Builders of conveyors, handling lines and farm machines need an adjustable torque limiter with a built-in chain sprocket. It goes on the slow output shaft of a gearbox and drives the machine through a roller chain. When the machine jams, the limiter must slip before the chain or gearbox breaks.

Jams come in either direction, and many conveyors run uphill. The limiter must therefore keep pulling at about its set torque while it slips, so that a loaded belt does not run back. It must drive again by itself once the jam is cleared. A fitter sets the torque on site from the free end of the shaft with hand tools. Worn parts must be renewable while the keyed part stays on the shaft.

The drive stands inside a chain guard, in dust and occasional damp. The chain is oiled sparingly; nothing else should need oil.

| Item | Target or limit |
|---|---|
| Yearly volume | 3,000 |
| Slip torque | adjustable from 250 to 1,000 N m |
| Shaft | 2 in (50.8 mm), 1/2 in square key, keyway to ANSI B17.1 |
| Chain | No. 100 to ANSI B29.1, pitch 31.75 mm; 22 teeth, to keep the drive ratio |
| Room along the shaft | 110 mm |
| Centre of the chain | at most 40 mm from the gearbox-side end, to spare the gearbox bearing |
| Mass | at most 13 kg, for fitting by one person |
| Overload | slip at 60 rpm for 2 s, until the motor trips |
| Spanner torque for setting | at most 25 N m |
| Works cost | at most €150 |

## Design

**What has to slip, and how**

| Principle | After a jam | Verdict |
|---|---|---|
| Shear pin | needs a new pin | does not drive again by itself |
| Balls in pockets | re-engages, but lets go between pockets | a loaded incline can run back |
| Dry friction | pulls throughout, grips again | chosen |

The price of friction is scatter. I take a coefficient of 0.3 to 0.4 for a dry, run-in lining on iron and steel. The springs must reach 1,000 N m at 0.3, and the torque path must survive the highest setting at 0.4.

**Fitting the friction faces inside the chain**

The sprocket is squeezed between two facings, so both its sides work. One facing alone would need twice the clamp force.

Diameter is limited by the chain. Its pitch circle is 223.1 mm, and link plates about 30 mm deep reach in to a radius of about 95 mm. A 177.8 mm body leaves some 6 mm. With a 105.2 mm bore, the facings' mean friction radius is 72.3 mm, so 1,000 N m needs 1,000 / (2 × 0.3 × 0.0723) = 23 kN. Facings of 150 mm would need 26 kN on little more than half the area, doubling the pressure.

The fixed flange goes at the gearbox end and everything adjustable outboard. This puts the sprocket's centre 32.6 mm from the gearbox-side end.

**23 kN in a short space**

Eight coil springs of 6 mm wire with five coils are 30 mm long when solid. With 54 mm of stack below and 22 mm of plate, nut and bolt heads above, that makes 106 mm. About 3 mm of squeeze, and as much again for backing off the nut, bring it to 112 mm: too long. More springs of thinner wire might just fit, but coils squeezed by 3.175 mm lose 16% of their force for 0.5 mm of wear, where the discs below lose 4% at full squeeze. Two nested disc springs stand 12 mm high when free.

Each disc is 162 mm across, with a 114 mm bore, 3 mm thickness and a 5.7 mm cone. At 3.175 mm of squeeze the disc-spring formula gives 13.3 kN each, 26.6 kN together. Slip torque is then 1,156 N m at friction 0.3, 1,349 at 0.35 and 1,541 at 0.4. I size the torque path for the last figure.

**Setting it with a small spanner**

A large nut bearing directly on the pack would need about 26.6 kN × 0.15 × (47 + 57 mm) = 415 N m. I divide the job. The nut is turned by hand while the springs are slack, and its position chooses the torque. Three 5/16-24 bolts through it then push a pilot plate down until their heads seat. Each carries 8.9 kN, or roughly 0.2 × 8.9 × 7.94 = 14 N m to turn. The seated heads lock the bolts. Friction in the nut's loaded thread, about 26.6 kN × 0.15 × 47 mm = 190 N m, holds the nut against the 7 N m that its lead can unwind.

The bolts are 15.875 mm long and the nut 11.7 mm thick. They project 4.175 mm: 1 mm for the groove they stand in and 3.175 mm of squeeze. Backing the nut off reduces the squeeze.

**Pilot plate: the hardest-worked piece**

Three bolts load a ring that the springs support all round. Bending at a bolt is about 0.395 × 26.6 kN × 57 mm / 2π = 95 N m. On a section modulus near 137 mm³ that is 700 MPa; I estimate a local peak of 850 MPa, still to be tested. Medium-carbon steel would yield, so this plate is quenched and tempered alloy steel. At this thickness it must be tempered to yield at about 900 MPa, and even that is too close to an estimate: the peak at the hole's corners must be computed before release, and the plate thickened if it comes out higher. The bolts stand over the springs' inner rim, which keeps the direct load path short.

**Driving the outer facing**

Half the torque goes through the pressure plate. Two flats on the hub, 82.55 mm apart, drive it and let it follow wear. At 770 N m the force couple is 770 / 0.0317 = 24 kN on 189 mm² at each flat. The peak is twice the mean, about 260 MPa in compression once the flats have bedded in, which grey iron stands: GJL-300 has a 0.1% proof stress of about 390 MPa in compression. The thread starts above this plate's working zone, so the plate drives on solid flats.

**Hub: cast or cut from bar**

A 180 mm bar blank weighs about 20 kg for a part of about 5 kg. At 3,000 a year and the cost limit, I choose a sand casting. The flange tapers from 19 mm at the boss to 7 mm at the rim, with eight ribs behind it. Bending beside the barrel is about 40 MPa, where GJL-300 this thick has about 240 MPa of strength. One rib is 20 mm wide and runs to the rim, to house the set screw over the key. Key bearing pressure is about 100 MPa.

**A bearing that needs no oil**

The sprocket turns on a loose bushing with 0.1 mm of play. A chain pull of 1,541 / 0.1116 = 13.8 kN gives 8 MPa on it. Oil would reach the facings, so it carries a dry film. It is 2.5 mm shorter than the sprocket and both facings together, so it takes no clamp load until that much has worn away.

**Materials and processes**

| Piece | Count | Material | Process and what it asks |
|---|---|---|---|
| Hub | 1 | cast iron GJL-300 | sand cast, turned, flats milled, keyway broached; draft and fillets |
| Bushing | 1 | sintered steel | pressed, sintered, ground, dry film; a plain ring |
| Friction facing | 2 | fibre-filled phenolic lining | hot pressed, faced; even thickness, drafted rims |
| Sprocket | 1 | steel C45 | cut from plate, turned, teeth milled and induction hardened, faces and bore ground |
| Pressure plate | 1 | steel C45 | cut from plate, turned, flats broached, one side ground; round corners |
| Disc spring | 2 | spring steel | blanked, coned, hardened, preset; even thickness |
| Pilot plate | 1 | alloy steel 42CrMo4 | turned, milled, quenched and tempered |
| Adjusting nut | 1 | steel C45 | turned from thick tube, drilled and tapped |

Bought: three grade 8 hex screws and one 3/8-16 cup-point set screw, 2 in long. Phosphated parts in the friction pack are left dry.

**Order of assembly**

1. Stand the hub flange down, with its set screw started.
2. Add bushing, facing, sprocket, second facing and pressure plate.
3. Add both springs, wide rim down, then the pilot plate.
4. Run the nut down finger tight and back it off for the torque wanted.
5. Tighten the bolts in turn, half a turn at a time, until their heads seat.

**Check against the brief**

| Target | Verdict |
|---|---|
| 250 to 1,000 N m | top end met by calculation: 1,156 N m at friction 0.3; friction and the touchy low end to be tested |
| Slips both ways, keeps pulling, grips again | met by the principle with clean, dry faces; how steady the torque stays while slipping, and how far dust, damp and oil shift it, is to be tested |
| Shaft and key | met: 50.8 mm bore, 12.7 mm keyway right through |
| Chain | met: 22 teeth at 31.75 mm pitch |
| Slip before chain or gearbox breaks | chain met: 13.8 kN at friction 0.4, against about 87 kN breaking load; gearbox not shown: the buyer must state its permitted torque |
| 110 mm along the shaft | met: 98.4 mm; the bolt heads stay within it |
| Chain centre within 40 mm | met: 32.6 mm |
| 13 kg | met: about 12 kg from the drawn volumes (hub 5.0, sprocket 3.9, both plates and nut 2.1, the rest 1.1) |
| 60 rpm for 2 s | to be tested: 6.3 kW makes 12.6 kJ, about 7 K in the 4 kg sprocket alone, but the faces get hotter |
| 25 N m spanner | to be tested: about 14 N m to turn, somewhat more to seat |
| Renewal with the hub on the shaft | met: the whole friction pack comes off the free end |
| No oil except on the chain | met: dry film on the bushing |
| €150 | not costed; the cast hub, sintered bushing and plate blanks serve it, but each piece must be priced at 3,000 a year before release |

**Weak spots still open**

- Low settings are touchy. With two springs and friction 0.35, 250 N m is only 0.29 mm of squeeze; with one it is 0.63 mm. One spring should be taken out for settings below about 550 N m.
- The spring force is nearly flat only near full squeeze. At a 1,000 N m setting with friction 0.35, 0.5 mm of wear takes about 24% of the torque, so the setting needs checking, at intervals that a wear test must give.
- There is no seal. Oil or damp on the faces changes the torque, and dry phosphate gives little protection from rust; surfaces that don't rub need a dry zinc-flake coat, not in the model yet. Oily facings could let a loaded uphill belt run back onto someone, so the fitting sheet in the box must allow uphill belts only with a backstop on the conveyor's own shaft, beyond the chain, that holds the full belt alone. A belt that must also reverse takes a spring-set brake there instead, which grips whenever the motor is off or the belt runs against its drive. The conveyor's builder would fit either; neither is part of this model, and the buyer has yet to agree.
- Long slips overheat the facings; the motor trip is essential. The limiter caps the motor's load, so an overload relay may never notice the jam: the fitting sheet must therefore demand a speed switch on every drive. The machine's builder fixes a proximity switch to the chain guard, facing the bare teeth between the chain's two strands, which give 22 pulses a second at 60 rpm. Its relay cuts the motor once the sprocket stays below 90% of its speed for 0.3 s, ignores at most the first 1 s of a start, and stays off until reset by hand. That is 1.3 s at worst and leaves 0.7 s for the motor to run down. Slip slower than 6 rpm escapes it, and at 1,000 N m that still makes up to 0.6 kW of heat. To catch it, a second switch must count the shaft's turns and the relay compare the two speeds; the buyer has yet to agree to both switches.

design.py (build123d, millimetres) builds the pieces and their assembly, and ends with product, the parts list, where each made piece names the folder of its shop programs. Its other words: bodies: what moves as one, the first standing still; joints: a tree, each at 0 in the pose drawn; after: joints that move first; holds_by: the pair that keeps a setting, or hand, or load; stops: copies that meet at the end of a range; followers: pushed along until they touch; springs: their two ends; order: each copy with the way it comes from, and how far; show: about six seconds of the product at work; comes_out: pulls right out; part_of: the larger machine; yearly: how many are made in a year; spec: the ratings, loads, sizes and flows of such a product; lead: screwed in along its way.

FILE: design.py
"""Friction torque limiter, 7 in, with a 22-tooth No. 100 sprocket."""
from math import hypot, log, pi, radians, sin, sqrt, tan

from build123d import *

UP = (Align.CENTER, Align.CENTER, Align.MIN)
BODY_D = 7 * IN
EDGE = 0.5

# Hub
HUB_L = 3.875 * IN
BORE_D = 2 * IN  # takes a 2 in shaft
KEY_W = 0.5 * IN  # ANSI B17.1 keyway, 1/2 x 1/4 in
KEY_TOP = sqrt(BORE_D**2 - KEY_W**2) / 2 + KEY_W / 2 + 0.15
BARREL_D, THREAD_P = 3.75 * IN, IN / 16  # 3 3/4-16 UN-2A and 2B
CREST_D, NUT_ROOT_D = BARREL_D - 0.1, BARREL_D + 0.1  # the hub's thread lies so much under its basic size, the nut's over it
THREAD_H, THREAD_ROOT = 0.613 * THREAD_P, 0.26  # depth of the hub's groove, and width of its floor
NUT_MINOR_D, NUT_ROOT = 93.65, 0.2
FLATS, FLATS_TURN = 3.25 * IN, 90
LEAD_IN = 1.2
RELIEF_W, RELIEF_D = 3, 92.6
FLANGE_Z, FLANGE_R = 0.75 * IN, 3  # friction face, and its fillet to the barrel
BOSS_D, WEB_SLOPE = 3.5 * IN, 15  # the flange tapers from its full height at the boss to 7 at the rim
RIBS, RIB_W, RIB_SPAN, RIB_KNEE, RIB_SLOPE = 8, 7, 166, 64, 20
PAD_W = 20  # one rib is wide and runs to the rim: it holds the set screw
DRAFT, CAST_R = 2, 3
SET_Z, SET_CLEAR, SET_THREAD_L = FLANGE_Z / 2, 10, 20  # set screw over the keyway
SET_D, SET_P, SET_L, SET_KEY = 0.375 * IN, IN / 16, 2 * IN, 3 / 16 * IN  # 3/8-16 UNC

# Sprocket for No. 100 (ISO 606 20A) roller chain
TEETH, CHAIN_P, ROLLER_D = 22, 1.25 * IN, 0.75 * IN
SPROCKET_D, SPROCKET_T = 239.9, 17.6
TAPER_L, TAPER_T = 11.5, 3
ROLLER_SEAT_R, SEAT_ANGLE, FLANK_R = 9.7, 129, 56  # ISO 606 gap form
ROOT_R = CHAIN_P / 2 / sin(pi / TEETH) - ROLLER_D / 2
SPROCKET_BORE = 104.9

# Bushing, facings and pressure plate
PLAY = 0.1
BUSH_D, BUSH_BORE, BUSH_L = SPROCKET_BORE - PLAY, BARREL_D + PLAY, 24.6
FACING_T = 3 / 16 * IN
FACING_BORE, FACING_DRAFT = BUSH_D + 0.4, 1
PLATE_T = 5 / 16 * IN
SLIDE_D, SLIDE_W, SLIDE_R = BARREL_D + 0.65, 58, 4.5  # hole of both plates; its flats overrun the hub's
PLATE_FLATS, PILOT_FLATS = FLATS + PLAY, FLATS + 0.5  # close where they carry torque, loose where hardened

# Disc springs, drawn free: the pack stands in each of the two plates by half its preload
SPRING_D, SPRING_T, SPRING_R = 162, 3, 0.9
SPRING_BORE, SPRING_CONE = 114, 5.7
SPRING_W = (SPRING_D - SPRING_BORE) / 2
NEST = SPRING_T * hypot(SPRING_W, SPRING_CONE) / SPRING_W
PRELOAD = 0.8  # squeeze as set
FRICTION = 0.35  # a dry, run-in facing on iron and steel has 0.3 to 0.4; the springs reach the rating at 0.3

# Pilot plate, nut and bolts: the nut's place sets the torque, and the seated heads lock the bolts
NUT_D, NUT_T, NUT_R = 5.25 * IN, 11.7, 2
PILOT_RIM = 5.5  # a turning tool dishes the underside by 3 degrees at most
SEAT_D, SEAT_T, SEAT_R = SPRING_BORE + 1, 5, 0.4
SPIGOT_D = SPRING_BORE - 1.6  # the springs' bore closes by 0.9 over their stroke
SPIGOT_L = 5  # it centres two springs, and clears the pressure plate over the whole stroke with one
PILOT_H = SEAT_T + SPIGOT_L
TRACK_W, TRACK_H = 9.5, 1  # the bolt tips stand in this unbroken groove at any angle of the nut
BOLTS, BOLT_CIRCLE, BOLT_START = 3, 4.5 * IN, -65
BOLT_D, BOLT_P, BOLT_L = 5 / 16 * IN, IN / 24, 0.625 * IN  # 5/16-24 UNF, three of equal length from one lot
RUNOUT_D, RUNOUT_H = 9.3, 2.7  # takes the fillet and thread run-out under an ASME B18.2.1 head
HEAD_AF, HEAD_H = 0.5 * IN, 5.2

# The stack
SPROCKET_Z = FLANGE_Z + FACING_T
PLATE_Z = SPROCKET_Z + SPROCKET_T + FACING_T
FLATS_Z = FLANGE_Z + BUSH_L
WEAR = PLATE_Z - FLATS_Z  # end float of the bushing: the facings may wear so much before it takes the clamp load
RELIEF_Z = PLATE_Z + PLATE_T + 2  # the thread ends above the pressure plate, which drives on solid flats
THREAD_Z = RELIEF_Z + RELIEF_W
SPRING_Z = PLATE_Z + PLATE_T - PRELOAD / 2
SEAT_Z = SPRING_Z + SPRING_CONE + 2 * NEST - PRELOAD / 2
PILOT_TOP = SEAT_Z + SEAT_T
STROKE = BOLT_L - NUT_T - TRACK_H  # highest setting: nut finger tight, then the heads seated
NUT_Z = PILOT_TOP + STROKE
NUT_TURN = 360 * (STROKE - PRELOAD) / THREAD_P  # the nut stands so many degrees above finger tight
HEAD_Z = NUT_Z + NUT_T
BOLT_XY = [(p.position.X, p.position.Y) for p in PolarLocations(BOLT_CIRCLE / 2, BOLTS, BOLT_START)]


def clamp_force(squeeze):
    """Newtons from the two nested springs (DIN EN 16984)."""
    ratio = SPRING_D / SPRING_BORE
    k1 = ((ratio - 1) / ratio) ** 2 / ((ratio + 1) / (ratio - 1) - 2 / log(ratio)) / pi
    cone = (SPRING_CONE - squeeze) * (SPRING_CONE - squeeze / 2) + SPRING_T**2
    return 2 * 4 * 206000 / (1 - 0.3**2) * SPRING_T * squeeze * cone / (k1 * SPRING_D**2)


def slip_torque(squeeze):
    """Newton metres over both facings."""
    radius = (BODY_D**3 - FACING_BORE**3) / (BODY_D**2 - FACING_BORE**2) / 3
    return 2 * FRICTION * clamp_force(squeeze) * radius / 1000


def web_z(r):
    """Height of the flange's back at that radius."""
    return (r - BOSS_D / 2) * tan(radians(WEB_SLOPE))


def make_ribbed_back():
    """The hub's flange with the ribs that are cast behind it, before rim and end face are trimmed"""
    inner, outer = BORE_D / 2, BODY_D / 2 + PAD_W
    roots = Plane((0, 0, web_z(outer)), x_dir=(1, 0, 0), z_dir=(0, 0, -1))
    with BuildPart() as back:
        with BuildSketch(roots):
            Circle(inner + CAST_R)
            with PolarLocations(RIB_SPAN / 4, RIBS):
                SlotOverall(RIB_SPAN / 2, RIB_W)
        extrude(amount=FLANGE_Z + 2 * CAST_R, taper=DRAFT)
        with BuildSketch(Plane.XZ), Locations((RIB_KNEE, 0)):  # the ribs fall toward the rim
            Rectangle(RIB_KNEE, FLANGE_Z, rotation=RIB_SLOPE, align=(Align.CENTER, Align.MAX))
        revolve(mode=Mode.SUBTRACT)
        with BuildSketch(roots), Locations((BODY_D / 4, 0)):
            SlotCenterToCenter(BODY_D / 2, PAD_W)
        extrude(amount=FLANGE_Z + 2 * CAST_R, taper=DRAFT)
        with BuildSketch(Plane.XZ):
            Polygon((0, web_z(inner)), (inner, web_z(inner)), (outer, web_z(outer)), (outer, outer), (0, outer), align=None)
        revolve()
        fillet(back.edges(Select.NEW), CAST_R)
    return back.part


def make_thread_groove(root_d, crest_d, floor):
    """One turn of a 60 degree groove, from z = 0 up; it starts on a flat of the hub."""
    root, depth = root_d / 2, 1.1 * (crest_d - root_d) / 2
    mouth = floor / 2 + abs(depth) * tan(radians(30))
    with BuildPart() as groove:
        with BuildLine() as turn:
            Helix(THREAD_P, THREAD_P, root)
        with BuildSketch(Plane.XZ):
            Polygon((root, -floor / 2), (root + depth, -mouth), (root + depth, mouth), (root, floor / 2), align=None)
        sweep(path=turn.line, is_frenet=True)
    return groove.part.rotate(Axis.Z, 90)


def make_hub():
    back, groove = make_ribbed_back(), make_thread_groove(CREST_D - 2 * THREAD_H, CREST_D, THREAD_ROOT)
    with BuildPart() as hub:
        with BuildSketch(Plane.XZ) as section:
            for d, top in ((BODY_D, FLANGE_Z), (BARREL_D, RELIEF_Z), (RELIEF_D, THREAD_Z)):
                Rectangle(d / 2, top, align=Align.MIN)
            with Locations((0, THREAD_Z)):
                Rectangle(CREST_D / 2, HUB_L - THREAD_Z, align=Align.MIN)
            fillet(section.vertices().sort_by_distance((BARREL_D / 2, FLANGE_Z))[0], FLANGE_R)
            chamfer(section.vertices().sort_by_distance((BARREL_D / 2, RELIEF_Z))[0], EDGE)
            chamfer(section.vertices().group_by(Axis.X)[-1], EDGE)
        revolve()
        add(back, mode=Mode.INTERSECT)
        Hole(BORE_D / 2)
        with BuildSketch(Plane.XY.offset(FLATS_Z)):  # two driving flats
            Circle(BARREL_D)
            Rectangle(BODY_D, FLATS, mode=Mode.SUBTRACT)
        extrude(amount=HUB_L, mode=Mode.SUBTRACT)
        chamfer([*hub.edges().group_by(Axis.Z)[-1], hub.edges().sort_by_distance((0, 0, 0))[0]], LEAD_IN)
        Box(KEY_TOP, KEY_W, HUB_L, align=(Align.MIN, Align.CENTER, Align.MIN), mode=Mode.SUBTRACT)
        with Locations(Plane((BODY_D / 2, 0, SET_Z), z_dir=(1, 0, 0))):
            CounterBoreHole(SET_D / 2, SET_CLEAR / 2, BODY_D / 2 - KEY_TOP - SET_THREAD_L, BODY_D / 2)
        with Locations([(0, 0, HUB_L - n * THREAD_P) for n in range(int((HUB_L - RELIEF_Z) / THREAD_P) + 1)]):
            add(groove, mode=Mode.SUBTRACT)
    return hub.part


def make_bushing():
    with BuildPart() as bushing:
        with BuildSketch(Plane.XZ) as section:
            with Locations((BUSH_BORE / 2, 0)):
                Rectangle((BUSH_D - BUSH_BORE) / 2, BUSH_L, align=Align.MIN)
            chamfer(section.vertices().group_by(Axis.X)[0], FLANGE_R)  # clears the hub's fillet either way up
            chamfer(section.vertices().group_by(Axis.X)[-1], EDGE / 2)
        revolve()
    return bushing.part


def make_friction_facing(stock=0):
    with BuildPart() as facing:
        with BuildSketch(Plane.XZ), Locations((FACING_BORE / 2, -stock)):
            Trapezoid((BODY_D - FACING_BORE) / 2, FACING_T + 2 * stock, 90 - FACING_DRAFT, align=Align.MIN)
        revolve()
    return facing.part


def tooth_gap():
    """The gap on +x, from tip to tip: flank, roller seat, flank."""
    with BuildLine() as gap:
        seat = CenterArc((ROOT_R + ROLLER_SEAT_R, 0), ROLLER_SEAT_R, 180 - SEAT_ANGLE / 2, SEAT_ANGLE)
        JernArc(seat @ 0, -(seat % 0), FLANK_R, 16)
        JernArc(seat @ 1, seat % 1, FLANK_R, -16)
    return gap.wire()


def make_sprocket():
    flanks = tooth_gap()
    with BuildSketch() as gap:
        with BuildLine():
            add(flanks)
            Polyline(flanks @ 0, (SPROCKET_D / 2 + ROLLER_D, 0), flanks @ 1)
        make_face()
    bore, tip = SPROCKET_BORE / 2, SPROCKET_D / 2
    with BuildPart() as sprocket:
        with BuildSketch(Plane.XZ) as section:
            Polygon((bore, 0), (tip - TAPER_L, 0), (tip, TAPER_T), (tip, SPROCKET_T - TAPER_T),
                    (tip - TAPER_L, SPROCKET_T), (bore, SPROCKET_T), align=None)
            chamfer(section.vertices().group_by(Axis.X)[0], EDGE)
        revolve()
        with BuildSketch(), PolarLocations(0, TEETH):
            add(gap.sketch)
        extrude(amount=SPROCKET_T, mode=Mode.SUBTRACT)
    return sprocket.part


def flatted_hole(flats, d=SLIDE_D):
    """It slides along the hub's barrel and is driven by the flats; its corners clear their edges."""
    with BuildSketch() as hole:
        Circle(d / 2)
        Rectangle(BODY_D, flats, mode=Mode.INTERSECT)
        RectangleRounded(SLIDE_W, flats, SLIDE_R)
    return hole.sketch


def make_pressure_plate():
    with BuildPart() as plate:
        Cylinder(BODY_D / 2, PLATE_T, align=UP)
        chamfer(plate.edges().filter_by(GeomType.CIRCLE), EDGE)
        extrude(flatted_hole(PLATE_FLATS), PLATE_T, mode=Mode.SUBTRACT)
    return plate.part


def make_disc_spring():
    with BuildPart() as spring:
        with BuildSketch(Plane.XZ) as section:
            Polygon((SPRING_D / 2, 0), (SPRING_D / 2, NEST), (SPRING_BORE / 2, SPRING_CONE + NEST),
                    (SPRING_BORE / 2, SPRING_CONE), align=None)
            fillet(section.vertices().sort_by_distance((SPRING_D / 2, NEST))[0], SPRING_R)
        revolve()
    return spring.part


def make_pilot_plate():
    """Its top is z = 0. The spigot centres the springs; the bolt tips bear right over their inner rim."""
    with BuildPart() as pilot:
        with BuildSketch(Plane.XZ) as section:
            Polygon((0, 0), (0, -PILOT_H), (SPIGOT_D / 2, -PILOT_H), (SPIGOT_D / 2, -SEAT_T), (SEAT_D / 2, -SEAT_T),
                    (NUT_D / 2, -PILOT_RIM), (NUT_D / 2, 0), align=None)
            fillet(section.vertices().sort_by_distance((SPIGOT_D / 2, -SEAT_T))[0], SEAT_R)
        revolve()
        circles = pilot.edges().filter_by(GeomType.CIRCLE).sort_by(Axis.Z)
        chamfer([circles[0], circles[-1]], EDGE)
        extrude(flatted_hole(PILOT_FLATS), -PILOT_H, mode=Mode.SUBTRACT)
        with BuildSketch():
            Circle((BOLT_CIRCLE + TRACK_W) / 2)
            Circle((BOLT_CIRCLE - TRACK_W) / 2, mode=Mode.SUBTRACT)
        extrude(amount=-TRACK_H, mode=Mode.SUBTRACT)
    return pilot.part


def make_adjusting_nut():
    groove = make_thread_groove(NUT_ROOT_D, NUT_MINOR_D, NUT_ROOT).rotate(Axis.Z, FLATS_TURN)
    start = (HUB_L - NUT_Z + THREAD_P / 2) % THREAD_P  # its grooves take the hub's crests
    with BuildPart() as nut:
        with BuildSketch(Plane.XZ) as section:
            with Locations((NUT_MINOR_D / 2, 0)):
                Rectangle((NUT_D - NUT_MINOR_D) / 2, NUT_T, align=Align.MIN)
            fillet(section.vertices().sort_by_distance((NUT_D / 2, NUT_T))[0], NUT_R)
            chamfer(section.vertices().sort_by_distance((NUT_D / 2, 0))[0], EDGE)
            chamfer(section.vertices().group_by(Axis.X)[0], LEAD_IN)
        revolve()
        with Locations(Plane.XY.offset(NUT_T)), Locations(BOLT_XY):
            CounterBoreHole(BOLT_D / 2, RUNOUT_D / 2, RUNOUT_H)
        with Locations([(0, 0, start + n * THREAD_P) for n in range(-1, int(NUT_T / THREAD_P) + 1)]):
            add(groove, mode=Mode.SUBTRACT)
    return nut.part


def make_adjusting_bolt():
    with BuildPart() as bolt:
        with BuildSketch():
            RegularPolygon(HEAD_AF / 2, 6, major_radius=False)
        extrude(amount=HEAD_H)
        Cone(HEAD_AF / 2 + HEAD_H / tan(radians(30)), HEAD_AF / 2 - 0.2, HEAD_H, align=UP, mode=Mode.INTERSECT)
        with BuildSketch():
            Circle(BOLT_D / 2)
        extrude(amount=-BOLT_L)
        chamfer(bolt.edges().sort_by(Axis.Z)[0], 0.6 * BOLT_P)
    return bolt.part


def make_set_screw():
    with BuildPart() as screw:
        with BuildSketch():
            Circle(SET_D / 2)
        extrude(amount=-SET_L)
        chamfer(screw.edges().sort_by(Axis.Z)[0], SET_D / 5)
        with Locations((0, 0, -SET_L)):  # cup point
            Cone(SET_D / 4, 0, SET_D / 7, align=UP, mode=Mode.SUBTRACT)
        with BuildSketch():
            RegularPolygon(SET_KEY / 2, 6, major_radius=False)
        extrude(amount=-SET_KEY, mode=Mode.SUBTRACT)
    return screw.part


if __name__ == "__main__":
    facing, spring, bolt = make_friction_facing(), make_disc_spring(), make_adjusting_bolt()
    assembly = Compound(children=[
        Location((0, 0, 0), FLATS_TURN) * make_hub(),  # Hub-1
        Location((0, KEY_TOP + SET_L, SET_Z), (-90, 0, 0)) * make_set_screw(),  # Set screw-1
        Location((0, 0, FLANGE_Z)) * make_bushing(),  # Bushing-1
        Location((0, 0, FLANGE_Z)) * facing,  # Friction facing-1
        Location((0, 0, SPROCKET_Z)) * make_sprocket(),  # Sprocket-1
        Location((0, 0, SPROCKET_Z + SPROCKET_T)) * facing,  # Friction facing-2
        Location((0, 0, PLATE_Z), FLATS_TURN) * make_pressure_plate(),  # Pressure plate-1
        Location((0, 0, SPRING_Z)) * spring,  # Disc spring-1
        Location((0, 0, SPRING_Z + NEST)) * spring,  # Disc spring-2
        Location((0, 0, PILOT_TOP), FLATS_TURN) * make_pilot_plate(),  # Pilot plate-1
        Location((0, 0, NUT_Z)) * make_adjusting_nut(),  # Adjusting nut-1
        *[Location((x, y, HEAD_Z), (0, 0, 30)) * bolt for x, y in BOLT_XY],  # Adjusting bolt
    ])

Z = [0, 0, 1]
PHOSPHATED = "#554b49 phosphated steel"
BOLT_JOINTS = [f"bolt {n + 1}" for n in range(BOLTS)]
BOLT_COPIES = [f"Adjusting bolt-{n + 1}" for n in range(BOLTS)]
SEATED, WITHDRAWN = 0, 360 * (STROKE + TRACK_H + 0.2) / BOLT_P
BOLT_OUT, NUT_OFF = 360 * BOLT_L / BOLT_P, 360 * (HUB_L - NUT_Z + 1) / THREAD_P


def thread(d, pitch, length):
    return [{"male": True, "d": d, "pitch": pitch, "from": [0, 0, 0], "to": [0, 0, -length]}]


product = {
    "name": "Friction torque limiter with No. 100 chain sprocket",
    "yearly": 3000,
    "part_of": "conveyor chain drive",
    "pieces": {
        "Hub": {"folder": "hub", "material": "cast iron GJL-300", "finish": PHOSPHATED},
        "Bushing": {"folder": "bushing", "material": "sintered steel", "finish": "dark grey ptfe"},
        "Friction facing": {"folder": "friction_facing", "material": "bakelite", "finish": "#474445 plastic"},
        "Sprocket": {"folder": "sprocket", "material": "steel C45", "finish": "#4c4b46 blackened steel"},
        "Pressure plate": {"folder": "pressure_plate", "material": "steel C45", "finish": PHOSPHATED},
        "Disc spring": {"folder": "disc_spring", "material": "spring steel", "finish": PHOSPHATED},
        "Pilot plate": {"folder": "pilot_plate", "material": "alloy steel 42CrMo4", "finish": PHOSPHATED},
        "Adjusting nut": {"folder": "adjusting_nut", "material": "steel C45", "finish": PHOSPHATED},
        "Adjusting bolt": {"bought": "hex cap screw 5/16-24 UNF x 5/8, grade 8", "material": "steel", "finish": "#75716a steel",
                           "grams": 11, "threads": thread(BOLT_D, BOLT_P, BOLT_L)},
        "Set screw": {"bought": "socket set screw 3/8-16 UNC x 2, cup point", "material": "steel",
                      "finish": "blackened steel", "grams": 22, "threads": thread(SET_D, SET_P, SET_L)},
    },
    # The facings are loose and may slip on either face; they and the springs are listed with the hub
    "bodies": {
        "hub": ["Hub-1", "Set screw-1", "Friction facing-1", "Friction facing-2", "Disc spring-1", "Disc spring-2"],
        "bushing": ["Bushing-1"],
        "sprocket": ["Sprocket-1"],
        "plate": ["Pressure plate-1"],
        "pilot": ["Pilot plate-1"],
        "nut": ["Adjusting nut-1"],
        **{name: [copy] for name, copy in zip(BOLT_JOINTS, BOLT_COPIES)},
    },
    "joints": [
        # Both facings hold the sprocket, each with half the torque; one is named
        {"name": "slip", "type": "hinge", "on": "hub", "moves": "sprocket", "at": [0, 0, SPROCKET_Z + SPROCKET_T / 2], "axis": Z,
         "holds_by": ["Friction facing-2", "Sprocket-1"]},
        # The bushing floats between flange and pressure plate
        {"name": "float", "type": "turn-slide", "on": "hub", "moves": "bushing", "at": [0, 0, FLANGE_Z], "axis": Z, "range": [0, WEAR]},
        # The pressure plate follows the facings as they thin
        {"name": "take-up", "type": "slide", "on": "hub", "moves": "plate", "at": [0, 0, PLATE_Z], "axis": Z, "range": [-WEAR, 0]},
        {"name": "squeeze", "type": "slide", "on": "hub", "moves": "pilot", "at": [0, 0, SEAT_Z], "axis": Z,
         "range": [PRELOAD - STROKE, PRELOAD]},
        {"name": "nut", "type": "screw", "on": "hub", "moves": "nut", "at": [0, 0, NUT_Z], "axis": Z, "pitch": THREAD_P,
         "range": [-NUT_TURN, NUT_OFF], "comes_out": True, "after": dict.fromkeys(BOLT_JOINTS, WITHDRAWN)},
        *[{"name": name, "type": "screw", "on": "nut", "moves": name, "at": [x, y, NUT_Z], "axis": Z, "pitch": BOLT_P,
           "range": [SEATED, BOLT_OUT], "comes_out": True} for name, (x, y) in zip(BOLT_JOINTS, BOLT_XY)],
    ],
    "stops": [
        {"joint": "float.slide", "at": 0, "between": ["Bushing-1", "Hub-1"]},
        {"joint": "float.slide", "at": WEAR, "between": ["Bushing-1", "Pressure plate-1"]},
        {"joint": "take-up", "at": -WEAR, "between": ["Pressure plate-1", "Bushing-1"]},
        *[{"joint": name, "at": SEATED, "between": [copy, "Adjusting nut-1"]} for name, copy in zip(BOLT_JOINTS, BOLT_COPIES)],
    ],
    "followers": [{"joint": "squeeze", "between": ["Pilot plate-1", *BOLT_COPIES], "toward": 1},
                  {"joint": "take-up", "between": ["Pressure plate-1", "Friction facing-2"], "toward": -1},
                  {"joint": "float.slide", "between": ["Bushing-1", "Hub-1"], "toward": -1}],
    # One nested pack: only the lower spring touches the pressure plate, and only the upper the pilot plate
    "springs": [{"copy": f"Disc spring-{n + 1}", "from": ["plate", [0, 0, SPRING_Z + n * NEST]],
                 "to": ["pilot", [0, 0, SEAT_Z - (1 - n) * NEST]]} for n in range(2)],
    "order": [  # set screw and bolts are screwed along these ways, the bolts in turn by half turns
        {"put": ["Hub-1"]},
        {"put": ["Set screw-1"], "from": [0, 1, 0], "travel": BODY_D / 2},
        *[{"put": [copy], "from": Z, "travel": HUB_L} for copy in (
            "Bushing-1", "Friction facing-1", "Sprocket-1", "Friction facing-2", "Pressure plate-1",
            "Disc spring-1", "Disc spring-2", "Pilot plate-1")],
        {"put": ["Adjusting nut-1"], "from": Z, "travel": HUB_L - NUT_Z + 1, "lead": THREAD_P, "at": [0, 0, NUT_Z]},
        {"put": BOLT_COPIES, "from": Z, "travel": 2 * BOLT_L},
    ],
    "show": [
        {"move": dict.fromkeys(BOLT_JOINTS, WITHDRAWN), "seconds": 0.8},
        {"move": {"nut": -NUT_TURN}, "seconds": 1},
        {"move": dict.fromkeys(BOLT_JOINTS, SEATED), "seconds": 1.2},
        {"move": {"slip": 270}, "seconds": 2.5},
        {"move": {"slip": 180}, "seconds": 1},
    ],
    "spec": {
        "size": [None, SPROCKET_D, HUB_L], "grams": 11500,
        "mates": [["Hub-1", "keyed hub 2 in"], ["Sprocket-1", "sprocket 100"]],
        "loads": [{"joint": "slip", "newton_metres": round(slip_torque(STROKE))}],  # the highest setting
    },
}
